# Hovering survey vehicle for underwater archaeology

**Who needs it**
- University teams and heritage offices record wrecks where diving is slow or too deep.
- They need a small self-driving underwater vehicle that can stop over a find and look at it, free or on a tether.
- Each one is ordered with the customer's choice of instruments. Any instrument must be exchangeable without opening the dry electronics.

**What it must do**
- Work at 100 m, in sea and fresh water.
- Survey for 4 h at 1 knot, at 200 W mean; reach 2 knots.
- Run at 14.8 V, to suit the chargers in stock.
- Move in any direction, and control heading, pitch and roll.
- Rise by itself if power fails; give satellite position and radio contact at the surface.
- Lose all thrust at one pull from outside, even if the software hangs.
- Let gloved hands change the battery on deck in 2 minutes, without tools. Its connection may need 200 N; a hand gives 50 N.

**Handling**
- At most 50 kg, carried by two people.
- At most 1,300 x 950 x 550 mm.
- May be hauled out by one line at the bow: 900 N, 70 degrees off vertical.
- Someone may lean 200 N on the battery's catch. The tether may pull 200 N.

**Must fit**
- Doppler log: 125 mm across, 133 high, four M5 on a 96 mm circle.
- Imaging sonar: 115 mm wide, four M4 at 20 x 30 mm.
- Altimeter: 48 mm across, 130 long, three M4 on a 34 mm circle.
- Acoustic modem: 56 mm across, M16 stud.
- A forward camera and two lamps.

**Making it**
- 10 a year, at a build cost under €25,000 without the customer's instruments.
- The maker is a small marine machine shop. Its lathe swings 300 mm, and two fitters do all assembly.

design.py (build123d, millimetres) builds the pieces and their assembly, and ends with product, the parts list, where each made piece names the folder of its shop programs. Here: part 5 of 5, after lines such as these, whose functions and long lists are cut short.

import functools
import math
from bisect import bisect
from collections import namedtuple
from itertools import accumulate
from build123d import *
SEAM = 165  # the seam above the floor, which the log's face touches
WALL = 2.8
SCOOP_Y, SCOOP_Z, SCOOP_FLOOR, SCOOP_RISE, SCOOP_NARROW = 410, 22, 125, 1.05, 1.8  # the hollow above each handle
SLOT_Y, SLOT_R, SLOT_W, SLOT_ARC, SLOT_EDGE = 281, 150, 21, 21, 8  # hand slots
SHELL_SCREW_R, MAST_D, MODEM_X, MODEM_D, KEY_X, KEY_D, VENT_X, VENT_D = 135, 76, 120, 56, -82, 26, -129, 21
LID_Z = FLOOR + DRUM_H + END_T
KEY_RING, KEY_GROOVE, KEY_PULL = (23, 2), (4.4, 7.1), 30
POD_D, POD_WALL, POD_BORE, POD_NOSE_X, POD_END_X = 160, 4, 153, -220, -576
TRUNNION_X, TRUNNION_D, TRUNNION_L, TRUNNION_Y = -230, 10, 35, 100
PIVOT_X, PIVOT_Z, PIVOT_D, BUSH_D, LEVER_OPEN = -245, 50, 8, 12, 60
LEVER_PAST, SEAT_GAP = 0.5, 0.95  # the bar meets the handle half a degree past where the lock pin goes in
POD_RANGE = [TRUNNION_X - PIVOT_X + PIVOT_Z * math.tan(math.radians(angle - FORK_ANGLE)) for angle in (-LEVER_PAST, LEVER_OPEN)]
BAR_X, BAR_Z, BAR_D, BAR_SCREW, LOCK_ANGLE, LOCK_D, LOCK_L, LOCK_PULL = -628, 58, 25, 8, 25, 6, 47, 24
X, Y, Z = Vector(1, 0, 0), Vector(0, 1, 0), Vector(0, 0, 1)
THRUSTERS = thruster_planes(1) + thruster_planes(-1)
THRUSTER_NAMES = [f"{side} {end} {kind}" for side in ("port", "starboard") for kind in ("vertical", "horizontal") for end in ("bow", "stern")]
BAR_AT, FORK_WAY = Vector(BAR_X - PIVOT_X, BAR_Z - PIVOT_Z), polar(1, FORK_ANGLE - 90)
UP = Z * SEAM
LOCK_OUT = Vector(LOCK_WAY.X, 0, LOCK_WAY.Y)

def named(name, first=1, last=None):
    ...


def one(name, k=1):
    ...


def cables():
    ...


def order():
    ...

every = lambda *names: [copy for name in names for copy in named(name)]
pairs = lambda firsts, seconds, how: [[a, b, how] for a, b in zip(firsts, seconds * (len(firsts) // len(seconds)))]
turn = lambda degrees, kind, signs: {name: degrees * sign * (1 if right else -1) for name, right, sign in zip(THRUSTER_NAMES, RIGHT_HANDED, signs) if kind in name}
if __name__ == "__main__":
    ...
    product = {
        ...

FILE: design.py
        "joins": [
            *pairs(every("Bow tunnel left", "Bow tunnel right", "Stern tunnel left", "Stern tunnel right"), ["Upper shell-1", "Lower shell-1"], "glue"), *pairs(every("Seam cleat", "Seam tongue"), ["Lower shell-1"], "glue"),
            *pairs(named("Wing foam"), ["Lower foam-1"], "glue"), ["Crown foam-1", "Lid-1", "glue"], *pairs(every("Side foam", "Tail foam", "Belly foam left", "Belly foam right"), ["Lower plate-1"], "glue"),
            *pairs(named("Speed controller"), ["Base-1"], "glue"), *pairs(named("Leak probe"), ["Base-1", "Nose cap-1", "End cap-1"], "glue"), ["Reed switch-1", "Lid-1", "glue"], *pairs(every("Key magnet", "Key eye"), ["Key-1"], "glue"),
            *pairs(every("Mast cap", "Mast stub", "Potting"), ["Mast-1"], "glue"), *pairs(every("Satellite antenna", "Whip antenna", "WLAN antenna", "Compass"), ["Potting-1"], "glue"),
            *pairs(named("Lamp LED"), named("Lamp case"), "glue"), *pairs(named("Lamp clamp"), named("Lamp case"), "clamp"),
            *pairs(every("Trunnion", "Pod key"), ["Nose cap-1"], "press"), *pairs(named("Stop pin"), named("Lever bracket"), "press"), *pairs(named("Bush"), named("Cam"), "press"),
            *pairs(named("Large insert"), named("Seam cleat") + 4 * one("Tether bracket"), "press"), *pairs(named("Small insert"), sorted(3 * named("Lamp clamp")), "press"),  # melted in with a hot tip
            *pairs(named("Clinch standoff"), ["Upper deck-1"], "press"), *pairs(named("Weight stud"), ["Lower plate-1"], "press"),  # the sheet flows into their undercut
            *pairs(named("Strap"), ["Upper foam-1"], "tie")],
        "joints": [
            *[{"name": name, "type": "hinge", "on": "frame", "moves": f"{name} rotor", "at": t.origin + UP, "axis": t.z_dir} for name, t in zip(THRUSTER_NAMES, THRUSTERS)],
            {"name": "lever", "type": "hinge", "on": "frame", "moves": "lever", "at": [PIVOT_X, 0, PIVOT_Z + SEAM], "axis": Y, "range": [-LEVER_PAST, LEVER_OPEN], "after": {"lock pin": LOCK_PULL},
             "holds_by": ["Friction ring-1", "Lever bracket-1"]},  # all four rings rub
            # The forks push the pod 55 mm and let it go; it then comes right out by its handle, 357 mm in all, while the lever stands open
            {"name": "pod", "type": "slide", "on": "frame", "moves": "pod", "at": [POD_NOSE_X, 0, SEAM], "axis": -X, "range": POD_RANGE, "after": {"lock pin": LOCK_PULL}},
            # The pin's balls hold it behind the handle until its button is pressed; it is free of the handle at the end of this range, and pulls right out
            {"name": "lock pin", "type": "slide", "on": "lever", "moves": "lock pin", "at": [BAR_X, 0, BAR_Z + SEAM], "axis": LOCK_OUT, "range": [0, LOCK_PULL], "loose": True},
            {"name": "key", "type": "slide", "on": "frame", "moves": "key", "at": [KEY_X, 0, LID_Z + SEAM], "axis": Z, "range": [0, KEY_PULL], "comes_out": True, "holds_by": ["Key ring-1", "Key holder-1"]}],
        "loops": [{"type": "slot", "between": ["lever", "pod"], "at": [TRUNNION_X, 0, SEAM], "axis": Y, "along": [FORK_WAY.X, 0, FORK_WAY.Y]}],
        "stops": [{"joint": "lever", "at": -LEVER_PAST, "between": ["Crossbar-1", "Handle-1"]}, {"joint": "lever", "at": LEVER_OPEN, "between": ["Cam-1", "Stop pin-1"]}],
        "drives": [{"joint": name, "by": [f"Stator-{k}", f"Rotor-{k}"], "rated": 0.4, "peak": 0.5, "speed": 19800} for k, name in enumerate(THRUSTER_NAMES, 1)],
        "balances": True,
        # Battery rail, 14.8 V, 930 Wh, every part of it good for 100 A: four cell blocks in series, protection module, main fuse, wet-mate socket and plug, leads of 16 mm2, power socket, shunt on the power board.
        # Its limits act in this order. 75 A: the control board reads the shunt and shortens all pulses; four thrusters at 16 A give the 140 N of heave, or more than the 120 N of surge.
        # 85 A: a comparator on that board opens the contactor for 4 s without the firmware, within 50 ms if all eight thrusters ask for their 24 A at once; computers and modem stay alive.
        # An open wire from the shunt reads as overcurrent, and keeps the contactor open. 95 A: the protection module trips. 100 A: the main fuse.
        # The pod is the main switch: its module's output is on only while its interlock loop is closed. The loop runs out by one signal pin, through both wet-mate pairs to a link on the control board,
        # and back by the second; it touches neither pole, and sea water doesn't close it. So the contacts are dead until they are mated. The third pin carries the pod's leak probes, which return by the module's minus.
        # Thruster rail, 14.8 V, 24 A at most to each: contactor; a fuse of 30 A, an XT60 outlet and a speed controller for each thruster; three phases through its socket.
        # Stop circuit: the key's magnet closes the reed switch, in series with the control board's transistor and the contactor's coil of 0.14 A. Key pulled, overcurrent, leak, low voltage or watchdog: no thrust.
        # Hotel rail, 14.8 V, a fuse for each branch: 4 A, 5 A and 6.3 A to the three converters, 3 A to the control board, which fuses each lamp at 1.5 A and switches its plus.
        # 5 V 6 A: control computer (gyro, inertial unit and compass on its ports), radio. 12 V 3 A: vision computer, Ethernet switch, camera, modem. 24 V 2 A: sonar, log, altimeter.
        # Control board: eight pulse lines out; battery current, leak probes, depth gauge and key in; a serial line to the control computer, as the altimeter has. Ethernet: both computers, sonar, log, camera, tether.
        # Lid: the coaxes of the satellite antenna and the wireless LAN (to the control computer) and of the whip (to the radio), and the leads of compass, modem and reed switch, run in one sleeve
        # from a clip on the lid to one keyed plug on the upper deck. Its loop of 350 mm lets the lid rise 250 mm, so that a hand gets at the plug.
        "cables": cables(),
        "order": order(),
        "show": [
            {"light": True, "seconds": 0.3}, {"move": turn(1080, "vertical", [-1] * 8), "seconds": 1.4, "steady": True}, {"move": turn(1080, "horizontal", [1, 1, 1, -1] * 2), "seconds": 1.4, "steady": True},
            {"move": {**turn(0, "vertical", [1] * 8), **turn(2160, "horizontal", [1, 1, 1, -1] * 2)}, "seconds": 1.2, "steady": True},
            {"move": {"key": KEY_PULL, "lock pin": LOCK_PULL}, "seconds": 0.4}, {"move": {"lever": LEVER_OPEN}, "seconds": 1}, {"move": {"lever": 0}, "seconds": 0.8}, {"move": {"key": 0, "lock pin": 0}, "seconds": 0.3}],
        "spec": {"grams": 44000, "size": [1140, 830, 490], "volts": 14.8, "watts": 200, "run_hours": 4,  # watts: the mean at one knot
                 "work": [{"drive": "lever", "by": "hand", "out": "pod", "travel": 55, "newtons": 200}],
                 "loads": [{"on": "Lower shell-1", "newtons": 220, "way": Z, "at": [0, SLOT_Y + SLOT_W, SEAM - SCOOP_Z]}, {"on": "Grip core-1", "newtons": 220, "way": Z, "at": [0, SLOT_Y + SLOT_W, SEAM - SCOOP_Z + WALL]},
                           {"joint": "lever", "newtons": 200}, {"on": "Tether socket-1", "newtons": 200, "way": -X},
                           {"on": "Bow eye-1", "newtons": 210, "way": Z}, {"on": "Eye nut-1", "newtons": 120, "way": Z},
                           {"on": "Bow eye-1", "newtons": 900, "way": Z.rotate(Axis.Y, 70)},  # hauled out by the bow eye alone, with a snatch of 2 g
                           *[{"in": copy, "bar": 10} for copy in ("Drum-1", "Lid-1", "Base-1", "Pod tube-1", "Camera case-1", "Lamp case-1")]]}}  # 100 m of sea, which presses from outside
